**Background**

Operators of subsea pipelines and power cables want to inspect and watch their lines without keeping a ship above them. We will build an autonomous underwater vehicle for them: battery-powered, untethered, launched from a small workboat and left to work alone. We expect to make 40 a year. It is a premium product. Coming home matters more than price, but 40 a year won't pay for expensive tooling.

**Goals**

- Work at 300 m depth.
- Cover 40 nautical miles at 3 kn on one charge, and reach 5 kn against a tide.
- Hold depth and heading beside a pipe at low speed, and turn on the spot.
- Rest upright on the seabed for 40 hours with propulsion off, then leave by itself.
- Carry 12 kg of survey instruments, weighed in air, with views down and ahead.
- At the surface, hold an antenna at least 0.2 m above the hull to report its position.
- Come up unaided if control or main power fails.

**Constraints**

- At most 2.6 m long, 0.7 m wide and 0.7 m high, and at most 200 kg in air, for the boat's cradle and davit.
- The davit uses a two-leg sling with its legs at 45 degrees and 10 mm shackles.
- Added instruments bolt to M6 holes on a 50 mm grid.
- Charging and data transfer must not require opening a dry space.
- Seawater throughout. Temperatures run from 0 to 40 °C, including storage on deck.
- The maker has a general machine shop, sheet-metal cutting and forming, welding, polymer printing, and electronics and cable assembly. Regular suppliers provide castings, extrusions, mouldings, composites, gears, coatings and subsea components.

---

**What the sea and the davit ask**

At 300 m the water presses with 30 bar, or 3 MPa. The vehicle is nominally 170 kg; I estimate 177 kg with foam and cables. On a 45° sling each leg then pulls 177 × 9.81 / 2 / sin 45° = 1,230 N.

**Design decisions**

1. **A flat hull that floods.** A torpedo shape rolls on the seabed. A flat hull rests on two skids 314 mm apart. It can't be a dry box: a 500 mm wide lid at 100 MPa would need 500 × √(3 / 200) = 61 mm of aluminium. So the skin only guides water, and round housings keep electronics and batteries dry.

2. **Three housings side by side.** The centre one is 200 mm across with a 7 mm wall; the side ones are 140 mm with 5 mm, all in 6061-T6.
   - At the seal bores the walls are 6 and 4 mm. Hoop stress there is 3 × 100 / 6 = 50 MPa and 3 × 70 / 4 = 53 MPa.
   - Even as endless tubes they buckle only at 2.2E(t/D)³, about 6.5 and 6.9 MPa.
   - Two O-rings seal each joint. The screws sit outside them, in the wet.
   - The centre housing holds electronics, ballast tank and trim slide. The side housings hold batteries forward and air aft, which carries the stern.

3. **Energy.** Seven lithium-ion modules of 50 V and 21 Ah give 7.35 kWh. I estimate 340 W for propulsion at 3 kn and 120 W for the rest: 16 h, or 48 nautical miles.

4. **Two rim-driven thrusters.** A hub motor needs struts that catch line, and usually a shaft seal. Here a potted stator surrounds a magnet ring that carries the blades, and water lubricates the bearings. Each motor gives 6 N m at 2,100 rpm, or 1.3 kW, for an estimated 300 N at standstill. That thrust presses the silicon carbide lands with 300 / 2,350 mm² = 0.13 MPa.

5. **Pods that tilt instead of fins.** Fins do nothing at standstill, and tunnel thrusters add motors and leads. Unequal thrust steers; tilting both pods 30° either way controls depth under way. At rest the ballast tank must hold it, as tilted pods also push ahead.
   - At 4 kn, with an estimated 137 N, they give 137 × sin 30° × 1.17 m = 80 N m.
   - Thrust passes through the tilt axis. The worst bush friction, with one pod ahead and one astern, is 0.15 × 2 × 736 N × 17.5 mm = 3.9 N m.
   - The actuator gives 25 N m. That leaves room for the water's moment on the ducts, which needs a test.
   - At the end of travel the link carries 25 / 0.044 = 570 N.

6. **Weight that changes.** With the tank empty the vehicle is about 2 kg light; with 3.8 L in it, 1.9 kg heavy.
   - A valve floods the tank and a 1 cm³ pump empties it. At 3 MPa the pump needs 3 × 1 / (2π) = 0.48 N m on average, before losses; its motor gives 0.8. A single piston would peak at 3 × 1 / 2 = 1.5 N m, so the supplier must confirm how many it has.
   - A 5 kg battery carriage slides 100 mm each way to set pitch at rest. Even standing on end it needs only 49 N plus friction, and its screw gives 200 N.

7. **A separate way up.** Two steel plates, 3.3 kg together in water, hang on magnets that hold without current. A timer with its own cell drops them when the controller's pulses stop. That beats the 1.9 kg of the planned fill, and the 4.5 × 1.025 − 2 = 2.6 kg if the valve sticks open and the whole tank fills.

8. **A folding mast.** A fixed one would cost speed. The motor's 3.5 N m through 18:72 teeth gives 14 N m before gear losses. The empty 1.6 kg mast needs under 1.6 × 9.81 × 0.34 = 5.3 N m. It folds 85° in about 6 s, and the worm holds it. A clutch slips at 6 N m on the pinion, or 71 N at the head.

9. **Frame and lifting.** Four rails tie five 12 mm aluminium ribs together. The lifting eyes stand over ribs two and three, either side of the centre of mass. A spine between the eyes takes the sling's inward pull of 870 N, so the ribs are only pulled upward. Each eye is rated at 500 kg, four times its load.

10. **Foam for the missing lift.** Thirty-five strips of closed-cell PVC foam, 250 kg/m³, fill the gaps. Larger dry housings would take the room of cables and payload.

11. **Plastic on an aluminium frame.** Over 40 K a panel's end moves 2.6 mm on the frame and a skid's 5.3 mm. Each is fixed near the middle and slides under flanged sleeves elsewhere, with 2.75 and 5.75 mm of room.

12. **Cables and heat.** Cables with locking wet plugs join the housings. Of the two that run on to the bow, the port one carries power and CAN, the starboard one network data. Thruster leads pass through the hollow tilt shaft. Sprung shoes carry the electronics deck's heat into the tube.

**Making forty a year**

- Ribs, stern plates, cheeks and trays: laser-cut 6061 plate, drilled in jigs. A new outline needs no tool.
- Housings: drawn tube, bored only at the ends. Caps, carriers and barrels: turned and hard anodised.
- Fairings, hatch, foredeck, bow deck and bow cover: ASA formed over simple tools, each with an open side to come off by. Belly panel: flat sheet.
- Stern covers, mast shells and propellers: sintered PA12, since their double curves would each need a mould.
- Nozzles and bearing rings: turned acetal. Skids: sawn HDPE.
- Mast gears: hobbed. Ballast pipes: bent 316 tube.
- Bought: motors, actuator, battery modules, pump, valve, sensors, connectors, seals, bushes and eyes.

**Assembly and service**

1. Join ribs and rails; bond in the liners and side foam; fit the release magnets.
2. Bolt on the stern plates, then tilt shaft, thrusters and link.
3. Close and test the housings on the bench. Slide them in from the bow, lock them with keepers and plug them in.
4. Add mast, payload, sonar, stern base, trim weights, the hull's remaining foam and the lifting spine.
5. Fit belly, fairings, bow, decks, shoulders, skids and stern covers, then the hatch and its cups. Hang the drop weights last.
6. Trim in a tank by adding or removing plates.

A housing comes out the way it went in, once its aft plugs are undone and the bow parts and payload plate are off. Even a blown main fuse costs that work; I accept it for having fewer seals.

**Check against the brief**

| Target | Verdict |
|---|---|
| 300 m | Tubes met by calculation; caps, with their ports, and the mast motor's dry cover to be pressure-tested. The foam's 50 bar crush limit needs the supplier's confirmation |
| 40 nautical miles at 3 kn | To be tested; estimate 48, but about a third less at 4 kn |
| 5 kn | To be tested; estimate 6.2 kn with the mast folded |
| Depth, heading, turning | To be tested. The bare hull is unstable, upsetting by about 22 N m a degree at 4 kn, so it relies on its controller |
| 40 h on the seabed | Energy met: listed loads total 93 W, and 184 W is available. Leaving to be tested: the emptied tank gives about 2 kg of lift against the mud's suction. Grip not met in a tide, and still to be tested: 19 N of weight slides easily in a current, at 4 × √(19 / 137) = 1.5 kn or less. The ballast tank must take in more water and, as the centre housing is full, the hull must grow longer for it. The drop weights must still exceed the vehicle's weight on the seabed, which costs foam and weight in air; how much has to be worked out from the currents at the buyer's sites |
| 12 kg payload, M6 grid | Grid met, with two rows of three holes. The 12 kg includes 3.4 kg of log, sonar and modem; the rest replaces bow weights, so it may weigh at most 4.8 kg in water. Its fit is to be tested for each instrument. Log and sonar have their views down and ahead; under the grid the belly panel is closed, and needs a window for any added instrument that looks down |
| Antenna 0.2 m above hull | Met: 269 mm over the hatch and 203 mm above the float on the stern, where a mast 15 mm shorter would leave only 188 mm. Height above the water to be tested, since only about 2 L of the vehicle floats clear |
| Comes up unaided | To be tested; 3.3 kg against 1.9 kg, or 2.6 kg with the flood valve stuck open. It won't raise a vehicle with a flooded housing |
| 2.6 × 0.7 × 0.7 m | Met as drawn: 2,353 × 607 × 625 mm, screw heads included; about 2,363 mm long with the pods fully tilted, and 644 mm high while the mast swings. The larger tank may lengthen the hull by at most 2,600 − 2,363 = 237 mm |
| 200 kg | Met as drawn: about 177 kg, or up to 177 + 12 − 3.4 = 186 kg with the full payload, if that is too light in water to replace bow weights. The 186 kg is an estimate with the tank empty, so it must be confirmed by weighing. The longer hull, larger ballast tank, drop weights and foam may add at most 200 − 186 = 14 kg |
| Sling and shackles | Met for the dry vehicle at rest; trapped water and snatch to be tested |
| Charging and data | Met: three sockets behind a bow window |
| 0 to 40 °C | Panels and skids met. Electronics to be tested: the pump's driver may overheat at its current limit, so that limit is for starting only |
| Seawater | Not shown: zinc anodes are bonded to the aluminium, but their life has to be worked out |
| 40 a year, premium cost | Suited to the processes; not costed |

I haven't yet drawn the larger ballast tank, with its longer hull and heavier drop weights, in the model that follows. That holds up its release, since it answers a missed target.

design.py (build123d, millimetres) builds the pieces and their assembly, and ends with product, the parts list, where each made piece names the folder of its shop programs. Its other words: bodies: what moves as one, the first standing still; joins: how the copies of a body hold; joints: a tree, each at 0 in the pose drawn; holds_by: the pair that keeps a setting, or hand, or load; stops: copies that meet at the end of a range; loops: pins that close a linkage; couples: gears, screws, belts and cables; cables: drawn only; order: each copy with the way it comes from, and how far; show: about six seconds of the product at work; yearly: how many are made in a year; spec: the ratings, loads, sizes and flows of such a product; drives: what moves each axis; tools: tool points with their payload; balances: it walks, flies, swims or balances; unit: two parts of one bought reducer or screw. Part 1 of 5:

FILE: design.py
"""Flat-hulled autonomous underwater vehicle: x to starboard, y forward from the stern handle, z up from the skids."""

import functools
import math
from collections import namedtuple

from build123d import *


SIDES = (1, -1)  # starboard, port
X, Y, Z = Vector(1, 0, 0), Vector(0, 1, 0), Vector(0, 0, 1)
PITCH = {3: 0.5, 4: 0.7, 5: 0.8, 6: 1, 8: 1.25, 10: 1.5}
CLEAR = {3: 3.4, 4: 4.5, 5: 5.5, 6: 6.6, 8: 9}
SUNK_HEAD = 2.24  # an ISO 10642 head, in diameters
Bush = namedtuple("Bush", "bore d long flange thick")
Unit = namedtuple("Unit", "wide long high")

# ---- Skin
LENGTH = 2350
HULL = (265, 282, 32, 92, 97)  # half width, crown, keel, upper and lower corner radius
AXIS_Z, BILGE_Z = 150, 137  # centres of the upper and lower corners; the housings lie at the first
SKIN, SHELL, SEAM, RIM_GAP = 4, 3, 1, 0.1  # formed wall, printed wall, gap between panels, gap under a trimmed rim
SIDE_Y, SIDE_X, END_SEAM = (567, 2313), 134, 3  # a side fairing's ends and inner edges; the gap that its ends grow into
CROWN_SCREW_X, CORNER_SCREW_ANGLES = 164, (47, 8, -50)
BOW_EDGE, DRAFT = 24, 3
HATCH = (127, 308, 22, 276)  # half width, crown, corner radius, height of the corner's centre
HATCH_END, HATCH_NOSE = 1620, 20
SLOT_W, SLOT_END, SLOT_R = 68, 776, 14
FOREDECK = (131, 291, 8, 274)
FOREDECK_END, FOREDECK_SCREW_Y, BOW_DECK_SCREW_Y, DECK_SCREW_Z, DECK_HOLE = 2012, (1656, 2005), (2021, 2258, 2274), 268, 5
BELLY_SCREW_Y = (640, 890, 1140, 1420, 1770, 2110, 2250)
VENT_D = 4  # vents let trapped air out
# The long plastic pieces are located at one station and slide under flanged sleeves at the others: over 40 K, the end of a panel
# moves 2.6 on the frame and that of a skid 5.3. Screws clamp the sleeves, not the plastic
FIXED_Y, BELLY_FIXED_Y, PANEL_FLOAT, SKID_FLOAT, SLOT_PLAY, LIFT = 1490, BELLY_SCREW_Y[3], 2.5, 5.5, 0.5, 0.2
PANEL_SLEEVE, SKID_SLEEVE, SKID_SEAT_Z = Bush(CLEAR[5], 7, SKIN + LIFT + 1, 17, 1), Bush(CLEAR[6], 10, 34, 16, 2), 44
DRAIN_Y, DRAIN = (700, 980, 1430, 1700), (90, 12)
SLIT_Y, SLIT_Z, SLIT = (2106, 2153, 2200), 144, (52, 6)  # they flood and drain the bow bay
BOW_HOUSING, BOW_HOUSING_TOP, BOW_HOUSING_EDGE = (198, 205), 329, 15
BOW_HOUSING_Y, BEACON_Y = 2117, 2252
BOW_HOUSING_SCREW_Y = (2030, 2204)
SHOULDER_ROWS = [(564, *HULL), (525, 255, 271, 38, 90, 93), (485, 236, 256, 49, 84, 84), (445, 208, 238, 63, 74, 71),
                 (410, 176, 220, 79, 61, 55), (382, 144, 203, 96, 46, 38), (364, 118, 189, 111, 33, 23)]
SHOULDER_SCREWS, SHOULDER_SEAT_X = ((489, 227), (422, 192), (470, 114)), 156
AFT_DECK_ROWS = [(564, 130, 308, 28, 270, 40), (488, 120.5, 294, 26, 258, 50), (412, 111, 275, 24, 242, 60),
                 (336, 101.5, 254, 22, 224, 70)]  # y, half width, crown, corner radius, its height, foot
FITTING_X, FITTING_Y, KEY_Z, AERIAL_Z, AERIAL_RAKE = 66, 500, 280, 292, 27
STERN_W, STERN_BASE_TOP, COVER_FOOT = 206, 104, 182
TOWER_Y, TOWER_TOP, TOWER_EDGE, TOWER_BEADS = (168, 335), 300, 12, (202, 226)
CAP_Y, CAP_Z, CAP_EDGE = (4, 167), (174, 286), 21
SKIRT_W, SKIRT_Y, SKIRT_BULGE = 192, (30, 196), 15
TOWER_SCREWS, CAP_SCREW, SKIRT_SCREW = ((250, 125), (310, 125)), (122, 260), (186, 111)
FLOAT, FLOAT_Y, FLOAT_EDGE = (212, 250, 74), 207, 22
TIE_Y, TIE = (182, 293), (3.6, 1.2)
BASE, BASE_WELL_W, BASE_FLOOR, HANDLE = (200, 334, 46), 144, 6, (20, 28)  # the handle bar's depth and height
BASE_SCREW_Y, BASE_CORNER, BASE_EDGE, BASE_TOP_EDGE, HANDLE_BLEND = (110, 300), 16, 6, 3, 5

# ---- Frame
RIB_Y, PLATE, THIN = (590, 1055, 1490, 2025, 2295), 12, 6
RAIL, RAIL_X, TOP_RAIL_Z, BOTTOM_RAIL_Z, RAIL_WALL = 20, 117, 254, 40, 4  # bar below and channel above, to keep the weight low
RAIL_Y = (RIB_Y[0] - PLATE / 2, RIB_Y[-1] + PLATE / 2)
LINER, LINER_GAP, LINER_LEAD = 2, 0.4, (0.8, 3)  # the housings slide in their liners, over a lead-in
BOND_LINE, LINER_ENTRY = 0.1, (0.5, 1.5)  # round a liner, and the chamfer that leads it into its rib
LIMBER = (20, 10)  # a notch in each rib's foot, which also passes the release lead
RIB_CABLE, RIB_CABLE_D, GROMMET = (110, 90), 24, (25, 7)  # a plug passes the hole; the grommet is slit
KEEPER_SCREWS = ((140, 228), (140, 72))
SKID_X, SKID_W, SKID_Y, SKID_NOSE = 157, 30, (555, 2340), 40
STERN_PLATE_X, STERN_PLATE_SCREW_Z = 74, (85, 150, 222)
CABLE_WINDOW = (455, 560, 132, 186)  # y and z of the way for a battery cable
EYE_Y, EYE_CUP, CUP_PLAY, CUP_SCREW_X = RIB_Y[1:3], (48, 45, 54, 3), 0.75, 15  # a cup's outside, bore, flange and floor
EYE_NAMES, SLING = ("aft eye", "fore eye"), 1230  # newtons in each leg of a sling at 45 deg
EYE_D, EYE_PITCH, EYE_COLLAR, EYE_RISE = 10, 30, (13, 2), 20  # pulled up out of its cup, an eye is open 20 x 20 and takes a 10 mm shackle
SPINE_Z, SPINE_W, SPINE_EAR, SPINE_SCREW_X, NUT_WINDOW = 286, 28, (84, 56), 32, (10.4, 12, 8)  # a window's width, height and depth under the spine
ANODE, STERN_ANODE, CHEEK_ANODE, AFT_ANODE, BATTERY_ANODE = (30, 10), (560, 106), (660, 228), (44, 56), (0, 34)  # each on a bare seat

# ---- Pressure housings
Housing = namedtuple("Housing", "d wall recess screw screws")
CENTRE, BATTERY = Housing(200, 7, 156, 5, 6), Housing(140, 5, 106, 4, 4)
BATTERY_X, HOUSING_FRONT = 179, RIB_Y[3] + PLATE / 2
CENTRE_TUBE, TANK_TUBE, BATTERY_TUBE, AIR_TUBE = 506, 190, 735, 695  # the air tubes carry the stern
FLANGE, COLLAR, SPIGOT, WEB, RING_SCREW = 12, 10, 32, 18, 8
SEAT, SEAL_FIT = 2, 0.1  # the seal bore over the tube's own, enough to clean up a drawn tube; the spigot under the seal bore
RELIEF = (0.9, 11, 2.5)  # depth, length and ramp of the mouth, in which the O-rings pass the screw holes untouched
CORD, GROOVE_W, GROOVE_DEPTH, GROOVES = 3.5, 4.8, 2.75, (14, 22)  # the rings are stretched 2.5 to 3%, which thins their 3.53 cord to this
POWER_PORT, SIGNAL_PORT = (14, 1.5), (10, 1)  # M14 x 1.5 and M10 x 1 bulkhead threads
AFT_POWER = {"starboard battery": (22, -24), "port battery": (-22, -24), "starboard thruster": (18, -60),
             "port thruster": (-18, -60), "link": (-58, 22)}
AFT_SIGNAL = {"mast drive": (58, -16), "release": (-58, -16), "key": (-28, 20), "aerial": (0, 20), "mast angle": (-40, 52),
              "mast head": (-12, 56), "link": (54, 30), "tilt": (28, 20)}
AFT_VENT, AFT_SEA = (18, 54), ((50, -46), (-50, -46))  # the sea comes in to starboard and leaves to port
FORE_POWER = {"link": (-56, 0)}
FORE_SIGNAL = {"sonar": (-39, 52), "shore": (-13, 52), "modem": (13, 52), "beacon": (39, 52), "payload": (-13, -52), "log": (13, -52), "link": (39, -52)}
FORE_VENT, FORE_DEPTH = (56, 0), (-39, -52)  # all lie clear of the network switch
TANK_PORTS, TANK_SOCKET, PROBE = ((44, -46), (16, -65)), (20, 16), (8, 26, 16)  # a socket's height and depth; a probe's nose, reach and shank
GUIDE_AT, GUIDE_PIN, GUIDE_SEAT = (0, 60), (8, 60), 10  # the pin finds the tray before the probes meet their sockets
BATTERY_VENT, BATTERY_LUG = (0, -30), 57
CENTRE_LUGS, TRAY_SCREW_R = (81, 29), 85
CELL, CELL_PITCH, CELL_LAYER, HOLDER = (18.4, 65), 19, 72, 7  # 18650 cells in their holders
PACK_D, PACK_LAYERS, PACK_MODULES, PACK_ROD_X = 122, 3, 3, 2 * CELL_PITCH
PACK_CHANNEL, PACK_LEAD_HOLE, MANAGER_SPACER, MANAGER_LUG, MANAGER_SOCKET = 18, 24, (8, 20), 5, (26, 8)  # the leads plug in under the manager
LEAD_COIL = (45, 60, 120)  # radius and pitch of the spare turn in a battery lead, and how far it lies from the aft cap
TRIM_PACK_D, TRIM_PACK_FLAT, TRIM_PACK_LAYERS = 158, 60, 2

# ---- Thrusters
THRUSTER_X, THRUSTER_Y, THRUSTER_Z = 211, 95, 149
BARREL_R, BARREL_END_R, BARREL_HALF, FLAT_R, DUCT_HALF, DUCT_BORE_R = 96, 92, 50, 92.5, 75, 61
BARREL_SCREW_Z, BARREL_SCREW_ANGLES, NOZZLE_SCREW_R, NOZZLE_SEAT = 38, (60, 120, 240, 300), 80, 62
STATOR_R, STATOR_HALF, CARRIER_R, CARRIER_END = (72, 86.95), 26, 87, 54
ROTOR_R, ROTOR_HALF, BEARING_R, BEARING_END = (65, 71), 38, 74, 48
RUNNER, THRUST_RING, LANDS, LAND_GROOVE = 3, 4, 12, (3, 1.5)  # 300 N press the lands with 0.13 MPa, which a water film carries
WATER_GAP, FLUTES, FLUTE = 0.3, 6, (4, 1)  # the gap outlasts cold and swelling; a flute's width and depth
RING_PIN, RING_PIN_R = (3, 10), 66
BLADES, BLADE_PITCH, BLADE_ROWS = 5, 200, ((10, 14, 2.8), (26, 36, 3.2), (44, 56, 4), (63, 72, 5))  # radius, chord, thickness
BLADE_SCREW_Z, MOUNT_BOLT_Y, LEAD_SLOT = -(STATOR_HALF + ROTOR_HALF) / 2, 11, 10  # the blade screws lie in the rotor's solid end, aft of its magnets
POD_FLANGE, POD_FLANGE_Y = (150, 58, 18), 120
POD_SCREW_Y, POD_SCREW_Z = (86, 123, 160, 181), 23

# ---- Tilt of the pods
TILT = (-30, 30)
TILT_BUSH, LINK_BUSH, TILT_PLAY = Bush(35, 39, 26, 47, 2), Bush(10, 12, 9, 18, 1), 0.5
TRUNNION_PAD, TRUNNION_BORE, TRUNNION_END, TRUNNION_SCREW_X = (100, 44, 10.5), 24, 33, 60  # the thruster's plug passes the bore
TILT_TUBE, TILT_WINDOW, TILT_FLAT = (48, 30), (64, 26, 8), (32, 21)  # outside and bore; the leads' way out; the anode's seat
LEVER_X, LEVER, LEVER_T, LEVER_HUB, LEVER_END, LEVER_SEAT, LEVER_SCREW_R = -42, 54, 10, 72, 22, 8, 30
LINK, LINK_SLOPE, LINK_PIN = (180, 20, 8), -5, (10, 13)  # a pin's shoulder and thread
ACTUATOR_D, ACTUATOR_PILOT, ACTUATOR_HOLES, ACTUATOR_LEAD_X = 72, (20, 3), 32, 46

# ---- Mast
MAST_ROWS = [(300, 621, 683, 26), (328, 616, 678, 26), (356, 611, 673, 26), (384, 606, 668, 26), (412, 601, 663, 26), (440, 595, 659, 27),
             (463, 580, 654, 35), (483, 563, 651, 46), (506, 551, 650, 55), (531, 547, 652, 59), (556, 551, 658, 59), (580, 561, 666, 56),
             (601, 577, 673, 48), (615, 597, 675, 38), (622, 617, 671, 25), (625, 634, 660, 12)]  # z, aft, fore, half width
SNOUT_Z, SNOUT_D, SNOUT_END = 527, 76, 728
FACE_Y, FACE_Z, HEAD_SCREW, HEAD_SCREW_Y = 620, 475, (11, 559), 558
CAMERA, PUCK, PUCK_AT = (40, 56), (50, 20), (0, 614, 577)  # the antenna's foot lies 203 over the float
CROWN_VENT_Y, BACK_VENT_Z, SHELF_VENT_Y = 645, 531, 566  # the head's highest points, upright and folded
PIVOT_Y, PIVOT_Z, FOLD = 735, 288, (0, 85)
FOOT_T, TANG_Y, TANG_TOP, TANG_SCREW_Z = 12, (634, 658), 350, (316, 338)
MODULE, PINION_TEETH, SECTOR_TEETH, BACKLASH, SECTOR_T = 1.5, 18, 72, 0.15, 10
MESH_ANGLE, SECTOR_SPAN = 205, (180, 345)
STOP_ANGLE, STOP_R, STOP_D, STOP_PIN, STOP_SEAT = 228, 32, 12, (8, 60), 8
GEAR_CENTRES = MODULE * (PINION_TEETH + SECTOR_TEETH) / 2
CHEEK_X, CHEEK_Z, PIVOT_D, PINION_JOURNAL = 21.2, (205, 299), 12, 16
MAST_BUSH, PINION_BUSH, PINION_SEAL = Bush(PIVOT_D, 14, 12, 20, 1), (18, 8), (21, 3.6)  # the pinion's bush lies dry behind its seal
BLOCK, BLOCK_SCREWS = (32, 53), ((12, 215), (12, 241))  # length and height; x and z of the screws from the rib
CHEEK_SCREWS, CHEEK_DOWELS, DOWEL = ((620, 224), (620, 238)), ((620, 212), (620, 250)), (6, 60)
CLUTCH_D, CLUTCH_THREAD, LINING, CLUTCH_PLATE, CLUTCH_FLAT = 28, (14, 1), 1, 3, 6
DISC_SPRING, CLUTCH_NUT = (1.5, 1.82), (21, 7)  # 2.15 high when free: 2 kN, at which the pinion slips at 6 N m, or 71 N on the mast's head
SECTOR_SCREWS = ((-17, 0), (-8, -15))
WORM_BOX, WORM_END, WORM_CAN, WORM_SCREWS = (58, 40, 33), 18, (31.5, 52), ((13, 15), (13, -15), (-35, 15), (-35, -15))
WORM_BOSS, PINION_GAP = 1, 1  # the shaft ends so far off the motor's boss, and the sea's thrust goes into its washer
WORM_SEAT, BONDED_SEAL = (8, 5.3), (7, 4.1, 1)  # the counterbore of a motor screw, and the seal under its head
WORM_TAG, WORM_BIGHT = 10.4, (10, 19, 45)  # a tag's place off the can's axis; width, place and height of its lead's bight
DRIVE_POCKET, DRIVE_WALL, DRIVE_FLOOR, DRIVE_MID = (124, 44, 35), 13, 8, -42
DRIVE_SCREWS, DRIVE_GROOVE = ((-50, 0, 46), 31), (3, 2.6, 1.55)  # the groove's middle off the pocket, width, depth

# ---- Electronics tray, ballast and trim
RING_D, TRAY, TRAY_SCREW_X = 185, (176, 426, 8), (-60, 60)
# Sprung shoes on both edges of the deck lead its heat into the tube: 0.06 K/W to the sea, and 0.05 across the deck. All their faces are greased
SHOE, SHOE_GROOVE, SHOE_FILM, SHOE_LEAD = Unit(24, 380, 15), (8.4, 1.5), 0.05, (1.5, 8)  # the groove's width, and its floor off the deck's edge
SHOE_SPRING, SHOE_SPRING_Y = (7.6, 0.9, 10.5, 15), (-150, -50, 50, 150)  # outside, wire, fitted and free length: 21 N each
SHOE_PIN, SHOE_PIN_X, SHOE_PIN_Y, SHOE_PIN_HOLE = (3, SHOE.wide), 83, (-100, 100), 4.5  # they keep the shoes on while the tray is out
POWER_BOARD, CONTROL_BOARD, BOW_BOARD, BOARD_T, STANDOFF = (130, 90), (130, 110), (110, 80), 1.6, 8
POWER_BOARD_Y, CONTROL_BOARD_Y, BOARD_HOLE = 900, 1050, 3.2
DRIVER, COMPUTER, INERTIAL, CONTACTOR = Unit(50, 100, 24), Unit(90, 100, 42), Unit(40, 40, 24), Unit(44, 44, 48)
FUSE, VALVE, MANAGER, NETWORK = Unit(24, 44, 22), Unit(28, 36, 70), Unit(50, 60, 14), Unit(44, 44, 12)
CONVERTER, RADIO, TIMER, LEAK_PROBE, TANK_SENSOR = Unit(58, 62, 18), Unit(36, 40, 16), Unit(36, 70, 26), (10, 4), (8, 20)
PUMP_X, PUMP_Y, PUMP_BRACKET, PUMP_AXIS = -32, 1150, (56, 50, 6, 46), 27  # the channel's width, legs, wall and length
PUMP_MOTOR, PUMP_BODY, PUMP_BOSS, PUMP_SCREW_R, COUPLING = (42, 108.5), (42, 54), 25, 16, (20, 36)
PIPE, PIPE_BEND, PIPE_Z, PIPE_STAB = (6, 1), 15, AXIS_Z + TANK_PORTS[1][1], 5.5  # seamless tube, and how deep it sits in a cone of ISO 8434-1, series LL
UNION, PIPE_NUT, PIPE_SHANK = (8, 5, 8), (12, 11.5, 6), 58  # stud, hexagon and thread; across flats, length and grip; long enough for a spanner to clear the cap
DELIVERY_X, SUCTION_X, SENSOR_Z = -38, TANK_PORTS[1][0] - 2 * PIPE_BEND, 100
TRIM_TRAVEL, TRIM_RAIL_D, TRIM_RAIL_X, TRIM_ROD, TRIM_STOP = 100, 12, 3 * CELL_PITCH, (CELL_PITCH * 1.5, 49.4), 14
STEPPER, STEPPER_SCREW, LIMIT_Z = (42.3, 48, 31), (8, 300, 2), -70
CARRIAGE_BUSH, TRIM_POST, TRIM_WIRE_Z = Bush(TRIM_RAIL_D, 14, 9, 20, 1), 20, 82  # the posts leave room to wire the fore cap

# ---- Payload, drop weight and foam
LOG, LOG_Y, LOG_FLANGE, PAYLOAD_Y = (110, 70), 2180, 138, (2098, 2262)
SONAR, SONAR_Z, SONAR_BACK, PILLAR = (124, 62, 109), 145, 2240, 42
MODEM = (64, 110, 28)
SERVICE_X, SERVICE_Z, SERVICE_WINDOW = (48, 0, -48), 217, (156, 58, 12)  # sockets in the bow, to charge each side and for data, with 18 for a finger all round
RELEASE, RELEASE_X, RELEASE_Y = (40, 27), 82, 1270  # under the centre of buoyancy, so that it rises level
DROP_WEIGHT, DROP_SEAT, TIMER_AT = (100, 210, 12), (41, 2.5), (385, 123)
WEIGHT, WEIGHT_HOLES, BOW_STACK, STERN_WEIGHT = (50, 120, 12), 100, 5, (0, 250)  # plates that are added or taken away in the trim tank
GRID, GRID_X = 50, 100  # the payload's M6 holes
FOAM_BAYS, SIDE_FOAM, LONG_FOAM, BOW_FOAM, AFT_KEEL_FOAM, SHORT_KEEL_FOAM = RIB_Y[:3], 420, 520, 200, 280, 150
MAST_FOAM_Y, HATCH_FOAM_Y, SHORT_FOAM_Y, DECK_FOAM_Y = (800, 1025), (1085, 1460), (1520, 1613), (1622, 2017)
FOAM_REBATE = (SPINE_W / 2 + 1, SPINE_Z - 1)  # room for the spine
STERN_TOP, FLOAT_FOAM, NOSE_FOAM = 278, (204, 208, 71), (71, 160)
STERN_FOAM_TOP, STERN_FOAM_STEP = 294, TOWER_Y[0] + 2  # it fills the tower up to the float's ties, and steps down under the cap

# ---- Stations that follow from the sizes above
STERN_PLATE_OUT = STERN_PLATE_X + PLATE
CENTRE_FORE = HOUSING_FRONT - FLANGE  # the shoulders of the caps
TANK_FORE = CENTRE_FORE - CENTRE_TUBE - COLLAR / 2
TANK_AFT = TANK_FORE - TANK_TUBE - COLLAR
CENTRE_AFT = TANK_AFT - COLLAR / 2 - CENTRE_TUBE
BATTERY_MID = CENTRE_FORE - BATTERY_TUBE - COLLAR / 2
BATTERY_AFT = BATTERY_MID - COLLAR / 2 - AIR_TUBE
TRAY_AFT = CENTRE_AFT + SPIGOT + THIN
TRAY_FORE, TRAY_MID = TRAY_AFT + TRAY[1], TRAY_AFT + TRAY[1] / 2
SPINE_TOP = SPINE_Z + PLATE
TRIM_FORE = CENTRE_FORE - SPIGOT - TRIM_POST - THIN
CARRIAGE = TRIM_PACK_LAYERS * CELL_LAYER + 2 * THIN
TRIM_RAIL = CARRIAGE + 2 * (TRIM_TRAVEL + TRIM_STOP + 1)
TRIM_AFT, TRIM_MID = TRIM_FORE - TRIM_RAIL, TRIM_FORE - TRIM_RAIL / 2
PINION_Y = PIVOT_Y + GEAR_CENTRES * math.cos(math.radians(MESH_ANGLE))
PINION_Z = PIVOT_Z + GEAR_CENTRES * math.sin(math.radians(MESH_ANGLE))
ACTUATOR_Y = THRUSTER_Y + LINK[0] * math.cos(math.radians(LINK_SLOPE))
ACTUATOR_Z = THRUSTER_Z + LINK[0] * math.sin(math.radians(LINK_SLOPE))


# ======== Places and holes

def at(point, way=Z, side=None):
    """A place at point, with its z along way and its x along side."""
    way = Vector(way).normalized()
    side = side or (Y if abs(way.X) > 0.9 else X)
    return Plane(point, x_dir=Vector(side) - way * way.dot(Vector(side)), z_dir=way).location


def across(y, x=0, z=0, way=-1):
    """For plates and caps that stand across the hull, with their y up and their z aft (or forward)."""
    return at((x, y, z), Y * way, X * -way)


def upright(x, y=0, z=0):
    """For plates that stand along the hull, with their x forward, their y up and their z to starboard."""
    return at((x, y, z), X, Y)


def polar(r, angle):
    return r * math.cos(math.radians(angle)), r * math.sin(math.radians(angle))


def on_top(points, z):
    return [at((x, y, z)) for x, y in points]


def below(points, z=0):
    return [at((x, y, z), -Z) for x, y in points]


def radial(r, z, angles, way=1):
    return [at((*polar(r, a), z), (*polar(way, a), 0), Z) for a in angles]


def both(points):
    return [(s * x, y) for s in SIDES for x, y in points]


def corners(wide, long, x=0, y=0):
    return [(x + i * wide / 2, y + j * long / 2) for i in SIDES for j in SIDES]


def unit_screws(unit, x=0, y=0):
    return [(x, y + s * (unit.long / 2 + 6)) for s in SIDES]


def raised(places, by):
    return [p * Pos(0, 0, by) for p in places]


def within(frames, places):
    return [f * p for f in frames for p in places]


Holes = namedtuple("Holes", "places d depth tap thread pitch sink ream", defaults=(0, 0, 0, 0, 0))


def clear(places, m, depth):
    return Holes(places, CLEAR[m], depth + 1)


def sunk(places, m, depth, under=0.1):
    """For countersunk screws whose heads lie that far under the face."""
    return Holes(places, CLEAR[m], depth + 1, sink=round(SUNK_HEAD * m + 2 * under, 2))


def tapped(places, m, thread, pitch=None):
    pitch = pitch or PITCH[m]
    return Holes(places, round(m - pitch, 1), thread + 2 * pitch, m, thread, pitch)


def tapped_through(places, m, thickness, pitch=None):
    return tapped(places, m, thickness + 2 * (pitch or PITCH[m]), pitch)


def reamed(places, d, depth):
    return Holes(places, d - 0.3, depth + 2, ream=d)


def drill(groups):
    """Puts the holes into the piece that is being built."""
    for g in groups:
        r = (g.ream or g.d) / 2
        mouth = [(r, 3)]
        if g.tap:
            mouth = [(r, -g.thread), (g.tap / 2, -g.thread), (g.tap / 2, 3)]
        if g.sink:
            mouth = [(r, r - g.sink / 2), (g.sink / 2 + 1, 1)]
        cutter = Solid.revolve(outline([(0, -g.depth), (r, -g.depth), *mouth, (0, mouth[-1][1])], Plane.XZ), 360, Axis.Z)
        add([p * Rot(0, 0, 40) * cutter for p in g.places], mode=Mode.SUBTRACT)


UP, DOWN = (Align.CENTER, Align.CENTER, Align.MIN), (Align.CENTER, Align.CENTER, Align.MAX)


def plate(flat, thickness, holes=()):
    """A cut plate with its drilled holes."""
    with BuildPart() as part:
        extrude(flat, thickness, dir=Z)
        drill(holes)
    return part.part


def outline(points, plane=Plane.XY):
    """A face through corners; a corner with a third number is reached by an arc of that radius."""
    with BuildSketch(plane) as sketch:
        with BuildLine():
            for a, b in zip([points[-1], *points], points):
                if len(b) > 2:
                    RadiusArc(a[:2], b[:2], b[2])
                elif a[:2] != b:
                    Line(a[:2], b)
        make_face()
    return sketch.sketch.face()


def turned(section):
    """Revolves a half section of (radius, z) about z, in the piece that is being built."""
    revolve(outline(section, Plane.XZ), Axis.Z)


def block(x, y, z, mode=Mode.ADD):
    """A box between the given limits, in the piece that is being built."""
    with Locations((sum(x) / 2, sum(y) / 2, sum(z) / 2)):
        return Box(abs(x[1] - x[0]), abs(y[1] - y[0]), abs(z[1] - z[0]), mode=mode)


def sleeve(outside, bore, length):
    with BuildPart() as part:
        Cylinder(outside / 2, length, align=UP)
        Cylinder(bore / 2, length, align=UP, mode=Mode.SUBTRACT)
    return part.part


def slot_size(size, travel):
    """Length and width of the opening in which a sleeve slides so far each way."""
    return size.d + SLOT_PLAY + 2 * travel, size.d + SLOT_PLAY


def cut_slots(places, size, depth):
    """Slots along the x of places, in the piece that is being built."""
    with BuildSketch() as slot:
        SlotOverall(*size)
    extrude([p * slot.face() for p in raised(places, 3)], -depth - 3, mode=Mode.SUBTRACT)


def mirrored(piece, about=Plane.YZ):
    with BuildPart() as part:
        add(piece)
        mirror(about=about, mode=Mode.REPLACE)
    return part.part


# ======== Skin

def crown_radius(half, high, r):
    return ((half - r) ** 2 + high ** 2 - r ** 2) / (2 * (high - r))


def crown_end(half, high, r):
    """Where a crown runs into its corner, from the centre line at the height of the corner's centre."""
    sine = (half - r) / (crown_radius(half, high, r) - r)
    return half - r + r * sine, r * math.sqrt(1 - sine ** 2)


def hull_points(half, top, bottom, r_up, r_low, wall=0):
    half, high, deep, r_up, r_low = (v - wall for v in (half, top - AXIS_Z, BILGE_Z - bottom, r_up, r_low))
    (tx, tz), (bx, bz) = crown_end(half, high, r_up), crown_end(half, deep, r_low)
    return [(tx, AXIS_Z + tz, crown_radius(half, high, r_up)), (half, AXIS_Z, r_up), (half, BILGE_Z), (bx, BILGE_Z - bz, r_low),
            (-bx, BILGE_Z - bz, crown_radius(half, deep, r_low)), (-half, BILGE_Z, r_low), (-half, AXIS_Z), (-tx, AXIS_Z + tz, r_up)]


def hull_section(y, *sizes, wall=0):
    return outline(hull_points(*sizes, wall), Plane.XZ.offset(-y))


def deck_section(y, half, top, r, corner_z, foot, wall=0, draft=0):
    half, high, r = half - wall, top - corner_z - wall, r - wall
    (tx, tz), (sx, sz) = crown_end(half, high, r), polar(r, draft)
    x, z = half - r + sx, corner_z + sz
    wide = x + (z - foot) * math.tan(math.radians(draft))
    return outline([(tx, corner_z + tz, crown_radius(half, high, r)), (x, z, r), (wide, foot), (-wide, foot), (-x, z), (-tx, corner_z + tz, r)], Plane.XZ.offset(-y))


def on_crown(x, y, wall=0):
    big = crown_radius(HULL[0], HULL[1] - AXIS_Z, HULL[3])
    way = Vector(x, 0, math.sqrt(big ** 2 - x ** 2)) / big
    return at(Vector(0, y, HULL[1] - big) + way * (big - wall), way, Y)


def on_keel(x, y, wall=0):
    big = crown_radius(HULL[0], BILGE_Z - HULL[2], HULL[4])
    way = Vector(x, 0, -math.sqrt(big ** 2 - x ** 2)) / big
    return at(Vector(0, y, HULL[2] + big) + way * (big - wall), way, Y)


def on_corner(angle, y, side, wall=0):
    r, z = (HULL[3], AXIS_Z) if angle > 0 else (HULL[4], BILGE_Z)
    way = Vector(side * polar(1, angle)[0], 0, polar(1, angle)[1])
    return at(Vector(side * (HULL[0] - r), y, z) + way * (r - wall), way, Y)


def fairing_screws(side, stations=RIB_Y, wall=0):
    return [p for y in stations for p in (on_crown(side * CROWN_SCREW_X, y, wall), *(on_corner(a, y, side, wall) for a in CORNER_SCREW_ANGLES))]


SLIDING_Y = [y for y in RIB_Y if y != FIXED_Y]
PANEL_SLOT, SKID_PASS = slot_size(PANEL_SLEEVE, PANEL_FLOAT), slot_size(SKID_SLEEVE, PANEL_FLOAT)


def skid_passes(side, stations):
    return [at((side * SKID_X, y, BOTTOM_RAIL_Z - SKIN), -Z, Y) for y in stations]


def fairing_holes(side):
    """Close on their sleeves at the locating station; at the others as wide as a slot would be long."""
    return [holes for stations, k in (([FIXED_Y], 1), (SLIDING_Y, 0))
            for holes in (Holes(fairing_screws(side, stations), PANEL_SLOT[k], SKIN + 1), Holes(skid_passes(side, stations), SKID_PASS[k], 2 * SKIN))]


def fairing_body(side, wall=0, past=0):
    with BuildPart() as body:
        extrude(hull_section(SIDE_Y[0] - past, *HULL, wall=wall), SIDE_Y[1] - SIDE_Y[0] + 2 * past, dir=Y)
        split(bisect_by=Plane((side * (SIDE_X - past / 4), 0, 0), z_dir=X * side))
    return body.part


def side_fairing(side):
    with BuildPart() as part:
        add(fairing_body(side))
        add(fairing_body(side, SKIN, 20), mode=Mode.SUBTRACT)
        with BuildSketch(Plane.YZ.offset(side * HULL[0])):
            with Locations(*[(y, SLIT_Z) for y in SLIT_Y]):
                SlotOverall(*SLIT, rotation=90)
        extrude(amount=3 * SKIN, both=True, mode=Mode.SUBTRACT)
        drill(fairing_holes(side))
    return part.part


def make_starboard_fairing():
    return side_fairing(1)


def make_port_fairing():
    return side_fairing(-1)


def flanged_outside(size):
    """From a sleeve's foot up to the top of its flange."""
    return [(size.d / 2, size.thick - size.long), (size.d / 2, 0), (size.flange / 2, 0), (size.flange / 2, size.thick)]


def flanged_sleeve(size):
    with BuildPart() as part:
        turned([(size.bore / 2, size.thick - size.long), *flanged_outside(size), (size.bore / 2, size.thick)])
    return part.part


def make_panel_sleeve():
    return flanged_sleeve(PANEL_SLEEVE)


def make_skid_sleeve():
    return flanged_sleeve(SKID_SLEEVE)


def deck_body(sizes, y0, y1, foot, nose, wall=0, past=0):
    """A crowned deck that is open aft and, if it has a nose, rounded down at its front."""
    with BuildPart() as body:
        extrude(deck_section(y0 - past, *sizes, foot - 30, wall, DRAFT), y1 + (10 if nose else past) - y0 + past, dir=Y)
        if nose:
            split(bisect_by=Plane((0, y1 - wall, foot), z_dir=(0, *polar(-1, DRAFT))))
            fillet(body.faces().sort_by(Axis.Y)[-1].edges().sort_by(Axis.Z)[1:], nose - wall)
        split(bisect_by=Plane.XY.offset(foot - past / 4))
    return body.part


def hatch_body(wall=0, past=0):
    return deck_body(HATCH, SIDE_Y[0], HATCH_END, TOP_RAIL_Z + RAIL + RIM_GAP, HATCH_NOSE, wall, past)


def make_hatch():
    with BuildPart() as part:
        add(hatch_body())
        add(hatch_body(SKIN, 20), mode=Mode.SUBTRACT)
        with BuildSketch(Plane.XY.offset(HATCH[1] + 1)):
            with Locations((0, SIDE_Y[0])):
                RectangleRounded(SLOT_W, 2 * (SLOT_END - SIDE_Y[0]), SLOT_R)
            with Locations(*[(0, y) for y in EYE_Y]):
                Circle(EYE_CUP[0] / 2 + CUP_PLAY)
        extrude(amount=-3 * SKIN, mode=Mode.SUBTRACT)
    return part.part


def foredeck_body(wall=0, past=0):
    return deck_body(FOREDECK, HATCH_END + SEAM, FOREDECK_END, TOP_RAIL_Z + RIM_GAP, 0, wall, past)


def bow_deck_body(wall=0, past=0):
    return deck_body(FOREDECK, FOREDECK_END + SEAM, SIDE_Y[1] + END_SEAM - SEAM, TOP_RAIL_Z + RIM_GAP, FOREDECK[2] - 1, wall, past)


def deck_screws(stations):
    return [at((s * (FOREDECK[0] + 0.7), y, DECK_SCREW_Z), X * s) for s in SIDES for y in stations]


DECK_SCREW_Y, MODEM_SCREW_Y = FOREDECK_SCREW_Y + BOW_DECK_SCREW_Y, (BOW_HOUSING_Y - 40, BOW_HOUSING_Y + 40)
FOREDECK_HOLES = [Holes(deck_screws(FOREDECK_SCREW_Y), DECK_HOLE, SKIN + 2)]
BOW_DECK_HOLES = [Holes(deck_screws(BOW_DECK_SCREW_Y), DECK_HOLE, SKIN + 2), clear(on_top([(0, y) for y in (*BOW_HOUSING_SCREW_Y, *MODEM_SCREW_Y)], FOREDECK[1]), 4, SKIN),
                  Holes(on_top([(0, BOW_HOUSING_Y), (0, BEACON_Y)], FOREDECK[1]), 12.5, SKIN + 1)]


def make_foredeck():
    with BuildPart() as part:
        add(foredeck_body())
        add(foredeck_body(SKIN, 20), mode=Mode.SUBTRACT)
        drill(FOREDECK_HOLES)
    return part.part


def make_bow_deck():
    with BuildPart() as part:
        add(bow_deck_body())
        add(bow_deck_body(SKIN, 20), mode=Mode.SUBTRACT)
        drill(BOW_DECK_HOLES)
    return part.part


def bow_body(wall=0, past=0):
    start = SIDE_Y[1] + END_SEAM - past
    with BuildPart() as body:
        extrude(hull_section(start, *HULL, wall=wall - past * math.tan(math.radians(DRAFT))), start + wall - LENGTH, taper=DRAFT)
        fillet(body.faces().sort_by(Axis.Y)[-1].edges(), BOW_EDGE - wall)
    return body.part


BOW_SCREWS = [at((x, LENGTH, z), Y) for x, z in both(KEEPER_SCREWS)]
BOW_HOLES = [clear(BOW_SCREWS, 5, SKIN)]
SONAR_WINDOW = (SONAR[0] + 4, SONAR[1] + 4, 12)


def make_bow_cover():
    with BuildPart() as part:
        add(bow_body())
        add(bow_body(SKIN, 5), mode=Mode.SUBTRACT)
        with BuildSketch(Plane.XZ.offset(-LENGTH)):
            with Locations((0, SONAR_Z)):
                RectangleRounded(*SONAR_WINDOW)
            with Locations((0, SERVICE_Z)):
                RectangleRounded(*SERVICE_WINDOW)
        extrude(amount=2 * SKIN, mode=Mode.SUBTRACT)
        drill(BOW_HOLES)
    return part.part


BELLY_SCREWS = [(s * RAIL_X, y) for s in SIDES for y in BELLY_SCREW_Y]


def belly_flat():
    with BuildSketch() as flat:
        with Locations((0, sum(SIDE_Y) / 2)):
            Rectangle(2 * (SIDE_X - SEAM), SIDE_Y[1] - SIDE_Y[0])
        with Locations((0, LOG_Y)):
            Circle(LOG[0] / 2 + 2, mode=Mode.SUBTRACT)
        with Locations(*[(x, y) for x in (-16, 16) for y in DRAIN_Y]):
            SlotOverall(*DRAIN, rotation=90, mode=Mode.SUBTRACT)
        with Locations(*both([(RELEASE_X, RELEASE_Y)])):
            Circle(RELEASE[0] / 2 + 2, mode=Mode.SUBTRACT)
        with Locations(*both([(RAIL_X, BELLY_FIXED_Y)])):
            Circle(PANEL_SLOT[1] / 2, mode=Mode.SUBTRACT)
        with Locations(*[(x, y) for x, y in BELLY_SCREWS if y != BELLY_FIXED_Y]):
            SlotOverall(*PANEL_SLOT, rotation=90, mode=Mode.SUBTRACT)
    return flat.sketch


def make_belly_panel():
    return plate(belly_flat(), SKIN)


def rounded_box(wide, y, z, edge, wall=0, open_end=0):
    """A box with round edges and an open bottom; open_end leaves its fore (1) or aft (-1) end square and open."""
    y0, y1 = y[0] + wall - 50 * (open_end < 0), y[1] - wall + 50 * (open_end > 0)
    with BuildPart() as body:
        block((wall - wide / 2, wide / 2 - wall), (y0, y1), (z[0] - 50, z[1] - wall))
        fillet(body.edges(), edge - wall)
        block((-wide, wide), (y[0] - wall, y[1] + wall), (z[0] - wall, z[1]), Mode.INTERSECT)
    return body.part


def vents(xs, y, top):
    """Under a roof, through its fore edge."""
    return Holes([at((x, y, top - SHELL - VENT_D / 2 - 0.5), Y) for x in xs], VENT_D, 18)


def make_bow_housing():
    y = (BOW_HOUSING_Y - BOW_HOUSING[1] / 2, BOW_HOUSING_Y + BOW_HOUSING[1] / 2)
    z = (FOREDECK[3], BOW_HOUSING_TOP)
    with BuildPart() as part:
        add(rounded_box(BOW_HOUSING[0], y, z, BOW_HOUSING_EDGE))
        add(rounded_box(BOW_HOUSING[0], y, z, BOW_HOUSING_EDGE, SHELL), mode=Mode.SUBTRACT)
        with Locations(*on_top([(0, v) for v in BOW_HOUSING_SCREW_Y], z[0])):
            Cylinder(6, z[1] - z[0] - 1, align=UP)
        add(bow_deck_body(-2 * RIM_GAP), mode=Mode.SUBTRACT)
        drill([Holes(HOUSING_INSERTS, 5, 12), vents((-30, 30), y[1], z[1])])
    return part.part


HOUSING_INSERTS = below([(0, y) for y in BOW_HOUSING_SCREW_Y], FOREDECK[1])


def side_bosses(points, inner, outer, d=14):
    """Bosses on both sides, from the stern plates outward, as room to leave out of a hollow."""
    with Locations(*[at((s * inner, y, z), X * s) for s in SIDES for y, z in points]):
        Cylinder(d / 2, outer - inner, align=UP, mode=Mode.SUBTRACT)


def side_screws(points, x):
    return [at((s * x, y, z), X * s) for s in SIDES for y, z in points]


def deck_wall():
    """The plane of the aft deck's starboard wall."""
    (y0, x0), (y1, x1) = AFT_DECK_ROWS[0][:2], AFT_DECK_ROWS[-1][:2]
    return Plane((x0, y0, 0), z_dir=(y0 - y1, x1 - x0, 0))


@functools.cache
def make_starboard_shoulder():
    (first, *rest), last = SHOULDER_ROWS, SHOULDER_ROWS[-1]
    with BuildPart() as room:
        loft([hull_section(first[0] + 1, *first[1:], wall=SHELL - 0.4), *(hull_section(y + 1.5, *row, wall=SHELL - 0.4) for y, *row in rest[:-1]),
              hull_section(last[0] + SHELL, *last[1:], wall=1)])
        side_bosses(SHOULDER_SCREWS, STERN_PLATE_OUT, HULL[0], 16)
    with BuildPart() as part:
        loft([hull_section(*row) for row in SHOULDER_ROWS])
        add(room.part, mode=Mode.SUBTRACT)
        split(bisect_by=deck_wall())
        with Locations(*[at((HULL[0], y, z), X) for y, z in SHOULDER_SCREWS]):
            CounterBoreHole(CLEAR[5] / 2, 5.5, HULL[0] - SHOULDER_SEAT_X, HULL[0])
    return part.part


def make_port_shoulder():
    return mirrored(make_starboard_shoulder())


KEY_AT = at((-FITTING_X, FITTING_Y, KEY_Z))
AERIAL_AT = at((FITTING_X, FITTING_Y, AERIAL_Z), (0, *polar(1, 90 + AERIAL_RAKE)))
DECK_PAD = 12  # under the key switch and the aerial


def make_aft_deck():
    first, last = AFT_DECK_ROWS[0], AFT_DECK_ROWS[-1]
    with BuildPart() as room:
        loft([deck_section(y + (y == first[0]) - (y == last[0]), *row, foot - 5, SHELL) for y, *row, foot in AFT_DECK_ROWS])
        side_bosses(SHOULDER_SCREWS, STERN_PLATE_OUT, HULL[0], 16)
        with Locations(KEY_AT * Pos(0, 0, -DECK_PAD)):
            Cylinder(15, 40, align=UP, mode=Mode.SUBTRACT)
    with BuildPart() as part:
        loft([deck_section(*row) for row in AFT_DECK_ROWS])
        add(room.part, mode=Mode.SUBTRACT)
        with Locations(AERIAL_AT):
            Cylinder(11, DECK_PAD, align=DOWN)  # the aerial's raked pad
        with Locations(KEY_AT, AERIAL_AT):
            Cylinder(12, 30, align=UP, mode=Mode.SUBTRACT)  # the key's well, the pad's seat
        block((-HULL[0], HULL[0]), (CABLE_WINDOW[0], first[0] + 1), CABLE_WINDOW[2:], Mode.SUBTRACT)
        drill([clear(side_screws(SHOULDER_SCREWS, first[1]), 5, first[1] - STERN_PLATE_OUT), Holes([KEY_AT, AERIAL_AT], 12.5, DECK_PAD + 1)])
    return part.part


TIE_Z = TOWER_TOP - SHELL - TIE[1]


def make_stern_tower():
    z, half = (STERN_BASE_TOP + SEAM, TOWER_TOP), STERN_W / 2
    with BuildPart() as room:
        add(rounded_box(STERN_W, TOWER_Y, z, TOWER_EDGE, SHELL, -1))
        side_bosses(TOWER_SCREWS, STERN_PLATE_OUT, half)
    with BuildPart() as part:
        add(rounded_box(STERN_W, TOWER_Y, z, TOWER_EDGE, 0, -1))
        with Locations(*[(s * (half - 1), y, COVER_FOOT + 4) for s in SIDES for y in TOWER_BEADS]):
            Cylinder(3.5, 94, align=UP)  # stiffening beads
        add(room.part, mode=Mode.SUBTRACT)
        block((-STERN_W, STERN_W), (0, SKIRT_Y[1] + SEAM), (0, COVER_FOOT), Mode.SUBTRACT)  # over the pod brackets
        block((-STERN_PLATE_OUT - 1, STERN_PLATE_OUT + 1), (TOWER_Y[1] - 10, TOWER_Y[1] + 1), (0, 230), Mode.SUBTRACT)
        with Locations(*[(0, y, TIE_Z) for y in TIE_Y]):
            Box(2 * STERN_W, TIE[0] + 1.4, 2 * TIE[1], mode=Mode.SUBTRACT)
        drill([clear(side_screws(TOWER_SCREWS, half), 5, half - STERN_PLATE_OUT)])
    return part.part


def make_stern_cap():
    half = STERN_W / 2
    with BuildPart() as room:
        add(rounded_box(STERN_W, CAP_Y, CAP_Z, CAP_EDGE, SHELL, 1))
        side_bosses([CAP_SCREW], STERN_PLATE_OUT, half)
    with BuildPart() as part:
        add(rounded_box(STERN_W, CAP_Y, CAP_Z, CAP_EDGE, 0, 1))
        add(room.part, mode=Mode.SUBTRACT)
        extrude(outline([(22, CAP_Z[0]), (40, COVER_FOOT), (CAP_Y[1], COVER_FOOT), (CAP_Y[1], CAP_Z[0])], Plane.YZ), STERN_W, both=True, mode=Mode.SUBTRACT)
        extrude(outline([(-82, CAP_Z[0]), (82, CAP_Z[0], 400)], Plane.XZ), CAP_EDGE, dir=Y, mode=Mode.SUBTRACT)  # the arched lower edge
        drill([clear(side_screws([CAP_SCREW], half), 5, half - STERN_PLATE_OUT)])
    return part.part

def skirt_body(wall=0):
    half, (aft, fore) = SKIRT_W / 2 - wall, SKIRT_Y
    bulge = ((SKIRT_W / 2) ** 2 + SKIRT_BULGE ** 2) / (2 * SKIRT_BULGE)
    with BuildPart() as body:
        with BuildSketch(Plane.XY.offset(STERN_BASE_TOP + wall)) as plan:
            add(outline([(-half, aft + wall), (-half, fore + wall), (half, fore + wall), (half, aft + wall), (-half, aft + wall, bulge - wall)]))
            fillet(plan.vertices().group_by(Axis.Y)[0], 20 - wall)
        extrude(amount=COVER_FOOT - SEAM - STERN_BASE_TOP)
        fillet(body.faces().sort_by(Axis.Z)[0].edges().sort_by(Axis.Y)[:-1], 5 - wall)
    return body.part


def make_stern_skirt():
    half = SKIRT_W / 2
    with BuildPart() as room:
        add(skirt_body(SHELL))
        side_bosses([SKIRT_SCREW], STERN_PLATE_OUT, half, 12)
    with BuildPart() as part:
        add(skirt_body())
        add(room.part, mode=Mode.SUBTRACT)
        block((-STERN_PLATE_OUT, STERN_PLATE_OUT), (44, SKIRT_Y[1]), (0, STERN_BASE_TOP + SHELL + 1), Mode.SUBTRACT)
        block((-STERN_W, STERN_W), (44, SKIRT_Y[1]), (THRUSTER_Z - POD_FLANGE[1] / 2 - SEAM, TOWER_TOP), Mode.SUBTRACT)
        drill([clear(side_screws([SKIRT_SCREW], half), 5, half - STERN_PLATE_OUT)])
    return part.part


def make_float_shell():
    y, z = (-FLOAT[1] / 2, FLOAT[1] / 2), (0, FLOAT[2])
    with BuildPart() as room:
        add(rounded_box(FLOAT[0], y, z, FLOAT_EDGE, SHELL))
        block((-FLOAT[0], FLOAT[0]), (y[0], -FLOAT_FOAM[1] / 2 - 1), (-SHELL, SHELL), Mode.SUBTRACT)  # a lip under the overhang
    with BuildPart() as part:
        add(rounded_box(FLOAT[0], y, z, FLOAT_EDGE))
        add(room.part, mode=Mode.SUBTRACT)
        drill([vents((-70, 70), y[1], z[1])])
    return part.part


BASE_SCREWS = both([(STERN_PLATE_X + PLATE / 2, y) for y in BASE_SCREW_Y])
WEIGHT_SCREWS = [(0, s * WEIGHT_HOLES / 2) for s in SIDES]
BASE_HOLES = [sunk(below(BASE_SCREWS), 6, BASE[2]), tapped_through(below([(STERN_WEIGHT[0], STERN_WEIGHT[1] + y) for _, y in WEIGHT_SCREWS]), 6, BASE_FLOOR)]
HAND_SLOT = (120, 30, 12)


def make_stern_base():
    with BuildPart() as part:
        block((-BASE[0] / 2, BASE[0] / 2), (0, BASE[1]), (0, BASE[2]))
        fillet(part.edges().filter_by(Axis.Z).group_by(Axis.Y)[0], BASE_CORNER)
        fillet(part.faces().sort_by(Axis.Z)[0].edges().sort_by(Axis.Y)[:-1], BASE_EDGE)
        fillet(part.faces().sort_by(Axis.Z)[-1].edges().sort_by(Axis.Y)[:-1], BASE_TOP_EDGE)
        with BuildSketch(Plane.XZ):
            with Locations((0, BASE[2])):
                RectangleRounded(BASE_WELL_W, 2 * (BASE[2] - HANDLE[1]), HANDLE_BLEND)
        extrude(amount=-BASE[1], mode=Mode.SUBTRACT)
        with BuildSketch(Plane.XY.offset(BASE_FLOOR)):
            with Locations((0, HANDLE[0] + BASE[1] / 2)):
                RectangleRounded(BASE_WELL_W, BASE[1], BASE_CORNER)
        extrude(amount=BASE[2], mode=Mode.SUBTRACT)
        with BuildSketch():
            with Locations((0, HANDLE[0] + HAND_SLOT[1] / 2)):
                RectangleRounded(*HAND_SLOT)
        extrude(amount=BASE_FLOOR, mode=Mode.SUBTRACT)
        drill(BASE_HOLES)
    return part.part


EYE_CUP_H = HATCH[1] - SPINE_TOP
EYE_CUP_OUTSIDE = [(EYE_CUP[2] / 2 - 1.5, EYE_CUP_H + 2), (EYE_CUP[2] / 2, EYE_CUP_H + 0.5), (EYE_CUP[2] / 2, EYE_CUP_H),
                   (EYE_CUP[0] / 2, EYE_CUP_H), (EYE_CUP[0] / 2, 0)]
EYE_CUP_INSIDE = [(EYE_CUP[1] / 2 + 0.5, EYE_CUP_H + 2), (EYE_CUP[1] / 2, EYE_CUP_H + 1.5), (EYE_CUP[1] / 2, EYE_CUP[3])]
EYE_SLOT, CUP_SCREWS = (EYE_PITCH + EYE_COLLAR[0] + 1, EYE_COLLAR[0] + 1), both([(CUP_SCREW_X, 0)])
EYE_CUP_HOLES = [clear(on_top(CUP_SCREWS, EYE_CUP[3]), 5, EYE_CUP[3])]


def make_eye_cup():
    """It holds the hatch down, and lifts off over the eye."""
    with BuildPart() as part:
        turned([(0, 0), *EYE_CUP_OUTSIDE[::-1], *EYE_CUP_INSIDE, (0, EYE_CUP[3])])
        with BuildSketch():
            SlotOverall(*EYE_SLOT, rotation=90)
        extrude(amount=EYE_CUP[3], mode=Mode.SUBTRACT)
        drill(EYE_CUP_HOLES)
    return part.part


# ======== Frame

def rib_cut(aft=False, lifting=False):
    inner = RAIL_X - RAIL / 2
    with BuildSketch() as flat:
        add(outline(hull_points(*HULL, SKIN)))
        for s in SIDES:  # seats of the rails
            add(outline([(s * (0 if aft else inner), TOP_RAIL_Z), (s * (SIDE_X + 1), TOP_RAIL_Z), (s * (SIDE_X + 1), 300), (s * (0 if aft else inner), 300)]), mode=Mode.SUBTRACT)
            with Locations((s * RAIL_X, BOTTOM_RAIL_Z)):
                Rectangle(RAIL + 0.4, 2 * RAIL, mode=Mode.SUBTRACT)
        with Locations((0, BOTTOM_RAIL_Z - 10)):
            Rectangle(2 * SIDE_X + 2, 20, mode=Mode.SUBTRACT)
        with Locations(*[(s * BATTERY_X, AXIS_Z) for s in SIDES]):
            Circle(BATTERY.d / 2 + LINER, mode=Mode.SUBTRACT)
        with Locations(*both([(RELEASE_X, BOTTOM_RAIL_Z)])):
            SlotOverall(*LIMBER, rotation=90, mode=Mode.SUBTRACT)
        with Locations(*both([(SKID_X, SKID_SEAT_Z - 5)])):
            Rectangle(SKID_SLEEVE.d + 2, 10, mode=Mode.SUBTRACT)  # level seats for the skids' sleeves
        if aft:
            with Locations((0, 134)):
                RectangleRounded(120, 124, 15, mode=Mode.SUBTRACT)  # the cables' window
        else:
            with Locations((0, AXIS_Z)):
                Circle(CENTRE.d / 2 + LINER, mode=Mode.SUBTRACT)
            with Locations(*both([RIB_CABLE])):
                Circle(RIB_CABLE_D / 2, mode=Mode.SUBTRACT)
        if lifting:
            seat, (wide, high, under) = SPINE_EAR[0] / 2, NUT_WINDOW
            add(outline([(-seat - 16, SPINE_Z - 14), (seat + 16, SPINE_Z - 14), (seat, SPINE_Z), (-seat, SPINE_Z)]))  # the spine's seat
            with Locations(*both([(SPINE_SCREW_X, SPINE_Z - under - high / 2)])):
                Rectangle(wide, high, mode=Mode.SUBTRACT)  # they hold the lock nuts by their flats
    return flat.sketch


def rib_holes(aft=False, lifting=False):
    back = across(PLATE / 2).inverse()
    edge = lambda places: within([back], places)
    skin = edge([p for s in SIDES for p in fairing_screws(s, [0], SKIN)])
    holes = [tapped(skin[0::4] + skin[3::4], 5, 11), tapped_through(skin[1::4] + skin[2::4], 5, 13),
             tapped(edge([p for s in SIDES for p in (at((s * RAIL_X, 0, TOP_RAIL_Z)), at((s * RAIL_X, 0, BOTTOM_RAIL_Z + RAIL), -Z))]), 6, 13),
             tapped(edge([at((s * SKID_X, 0, SKID_SEAT_Z), -Z) for s in SIDES]), 6, 14)]
    if aft:
        return holes + [clear(on_top(STERN_PLATE_SCREWS + both(BLOCK_SCREWS), PLATE), 6, PLATE)]
    if lifting:
        return holes + [clear(edge(on_top(SPINE_SCREWS, SPINE_Z)), 6, NUT_WINDOW[2])]
    return holes + [tapped_through(on_top(both(KEEPER_SCREWS), PLATE), 5, PLATE)]


STERN_PLATE_SCREWS = both([(STERN_PLATE_X + PLATE / 2, z) for z in STERN_PLATE_SCREW_Z])
SPINE_SCREWS, EYE_LEGS = both([(SPINE_SCREW_X, 0)]), [(0, s * EYE_PITCH / 2) for s in SIDES]


def make_rib():
    return plate(rib_cut(), PLATE, rib_holes())


def make_aft_rib():
    return plate(rib_cut(aft=True), PLATE, rib_holes(aft=True))


def make_lifting_rib():
    return plate(rib_cut(lifting=True), PLATE, rib_holes(lifting=True))


EARS = [Pos(0, y) for y in EYE_Y]
SPINE_HOLES = [sunk(within(EARS, on_top(SPINE_SCREWS, PLATE)), 6, PLATE), tapped_through(within(EARS, on_top(CUP_SCREWS, PLATE)), 5, PLATE),
               Holes(within(EARS, on_top(EYE_LEGS, PLATE)), EYE_D + 0.5, PLATE + 1)]


def spine_flat():
    with BuildSketch() as flat:
        with Locations((0, sum(EYE_Y) / 2)):
            Rectangle(SPINE_W, EYE_Y[1] - EYE_Y[0])
        with Locations(*EARS):
            RectangleRounded(*SPINE_EAR, 16)
        fillet([v for v in flat.vertices() if math.isclose(abs(v.X), SPINE_W / 2)], 2)
    return flat.sketch


def make_lifting_spine():
    """A strut between the eyes. It takes the inward pull of a two-leg sling, so that the ribs are only pulled upward, in their own plane."""
    return plate(spine_flat(), PLATE, SPINE_HOLES)


TOP_RAIL_HOLES = [clear(on_top([(y, 0) for y in RIB_Y], RAIL_WALL), 6, RAIL_WALL),
                  tapped_through([at((y, s * RAIL / 2, DECK_SCREW_Z - TOP_RAIL_Z), Y * s) for y in DECK_SCREW_Y for s in SIDES], 4, RAIL_WALL)]
RELEASE_SCREW_Y = (RELEASE_Y - 45, RELEASE_Y + 45)
BOTTOM_RAIL_HOLES = [sunk(below([(0, y) for y in RIB_Y], -RAIL / 2), 6, RAIL),
                     tapped_through(below([(0, y) for y in BELLY_SCREW_Y + RELEASE_SCREW_Y], -RAIL / 2), 5, RAIL)]


def make_top_rail():
    with BuildPart() as part:
        block(RAIL_Y, (-RAIL / 2, RAIL / 2), (0, RAIL))
        block(RAIL_Y, (RAIL_WALL - RAIL / 2, RAIL / 2 - RAIL_WALL), (RAIL_WALL, RAIL), Mode.SUBTRACT)
        drill(TOP_RAIL_HOLES)
    return part.part


def make_bottom_rail():
    with BuildPart() as part:
        block((-RAIL / 2, RAIL / 2), RAIL_Y, (-RAIL / 2, RAIL / 2))
        drill(BOTTOM_RAIL_HOLES)
    return part.part


def skid_section(side):
    seat = on_keel(SKID_X, 0).position.Z
    slope = SKID_X / crown_radius(HULL[0], BILGE_Z - HULL[2], HULL[4]) * side
    half = SKID_W / 2
    return [(-half + 3, 0), (half - 3, 0), (half, 3), (half, seat + half * slope), (-half, seat - half * slope), (-half, 3)]


SKID_SLOT, SKID_WELL = slot_size(SKID_SLEEVE, SKID_FLOAT), (SKID_SLEEVE.flange + 1 + 2 * SKID_FLOAT, SKID_SLEEVE.flange + 1)
SKID_FLANGE_Z = SKID_SEAT_Z - SKID_SLEEVE.long + SKID_SLEEVE.thick
SKID_HOLES = [Holes(below([(0, FIXED_Y)]), SKID_SLOT[1], SKID_SEAT_Z), Holes(below([(0, FIXED_Y)]), SKID_WELL[1], SKID_FLANGE_Z + LIFT)]


def skid(side):
    with BuildPart() as part:
        extrude(outline(skid_section(side), Plane.XZ.offset(-SKID_Y[0])), SKID_Y[1] - SKID_Y[0], dir=Y)
        split(bisect_by=Plane((0, SKID_Y[1] - SKID_NOSE, 0), z_dir=(0, -1, 1)))  # the raked nose
        for size, holes in zip((SKID_SLOT, SKID_WELL), SKID_HOLES):
            cut_slots([at((0, y, 0), -Z, Y) for y in SLIDING_Y], size, holes.depth)
        drill(SKID_HOLES)
    return part.part


def make_starboard_skid():
    return skid(1)


def make_port_skid():
    return skid(-1)


def stern_plate_flat():
    fore, foot = RAIL_Y[0], STERN_BASE_TOP
    with BuildSketch() as flat:
        add(outline([(46, foot), (500, foot), (545, 72), (fore, 72), (fore, 250), (505, 250), (420, 228), (322, 222), (322, STERN_TOP), (46, STERN_TOP)]))
        y0, y1, z0, z1 = CABLE_WINDOW
        for y, z, long, high in (((y0 + y1) / 2, (z0 + z1) / 2, y1 - y0, z1 - z0), (355, 172, 90, 60), (180, 231, 220, 32)):
            with Locations((y, z)):
                RectangleRounded(long, high, 14, mode=Mode.SUBTRACT)
        with Locations((THRUSTER_Y, THRUSTER_Z)):
            Circle(TILT_BUSH.d / 2 + 0.5, mode=Mode.SUBTRACT)
        with Locations((ACTUATOR_Y, ACTUATOR_Z)):
            Circle(ACTUATOR_PILOT[0] / 2 + 0.15, mode=Mode.SUBTRACT)
    return flat.sketch


POD_SCREWS = [(y, THRUSTER_Z + s * POD_SCREW_Z) for s in SIDES for y in POD_SCREW_Y]
ACTUATOR_SCREWS = corners(ACTUATOR_HOLES, ACTUATOR_HOLES)
TIMER_SCREWS = [(TIMER_AT[0] + y, TIMER_AT[1]) for _, y in unit_screws(TIMER)]
STERN_PLATE_HOLES = [
    tapped_through(on_top([*POD_SCREWS, *SHOULDER_SCREWS, *TOWER_SCREWS, CAP_SCREW, SKIRT_SCREW, STERN_ANODE], PLATE), 5, PLATE),
    sunk(within([Pos(ACTUATOR_Y, ACTUATOR_Z)], on_top(ACTUATOR_SCREWS, PLATE)), 5, PLATE), tapped_through(on_top(TIMER_SCREWS, PLATE), 4, PLATE),
    tapped([at((RAIL_Y[0], z, PLATE / 2), X) for z in STERN_PLATE_SCREW_Z], 6, 15),
    tapped([at((y, STERN_BASE_TOP, PLATE / 2), -Y) for y in BASE_SCREW_Y], 6, 12)]


def make_stern_plate():
    return plate(stern_plate_flat(), PLATE, STERN_PLATE_HOLES)


KEEPER_HOLES = [*KEEPER_SCREWS, (BATTERY_X - BATTERY_LUG, AXIS_Z), *((CENTRE_LUGS[0], AXIS_Z + s * CENTRE_LUGS[1]) for s in SIDES)]
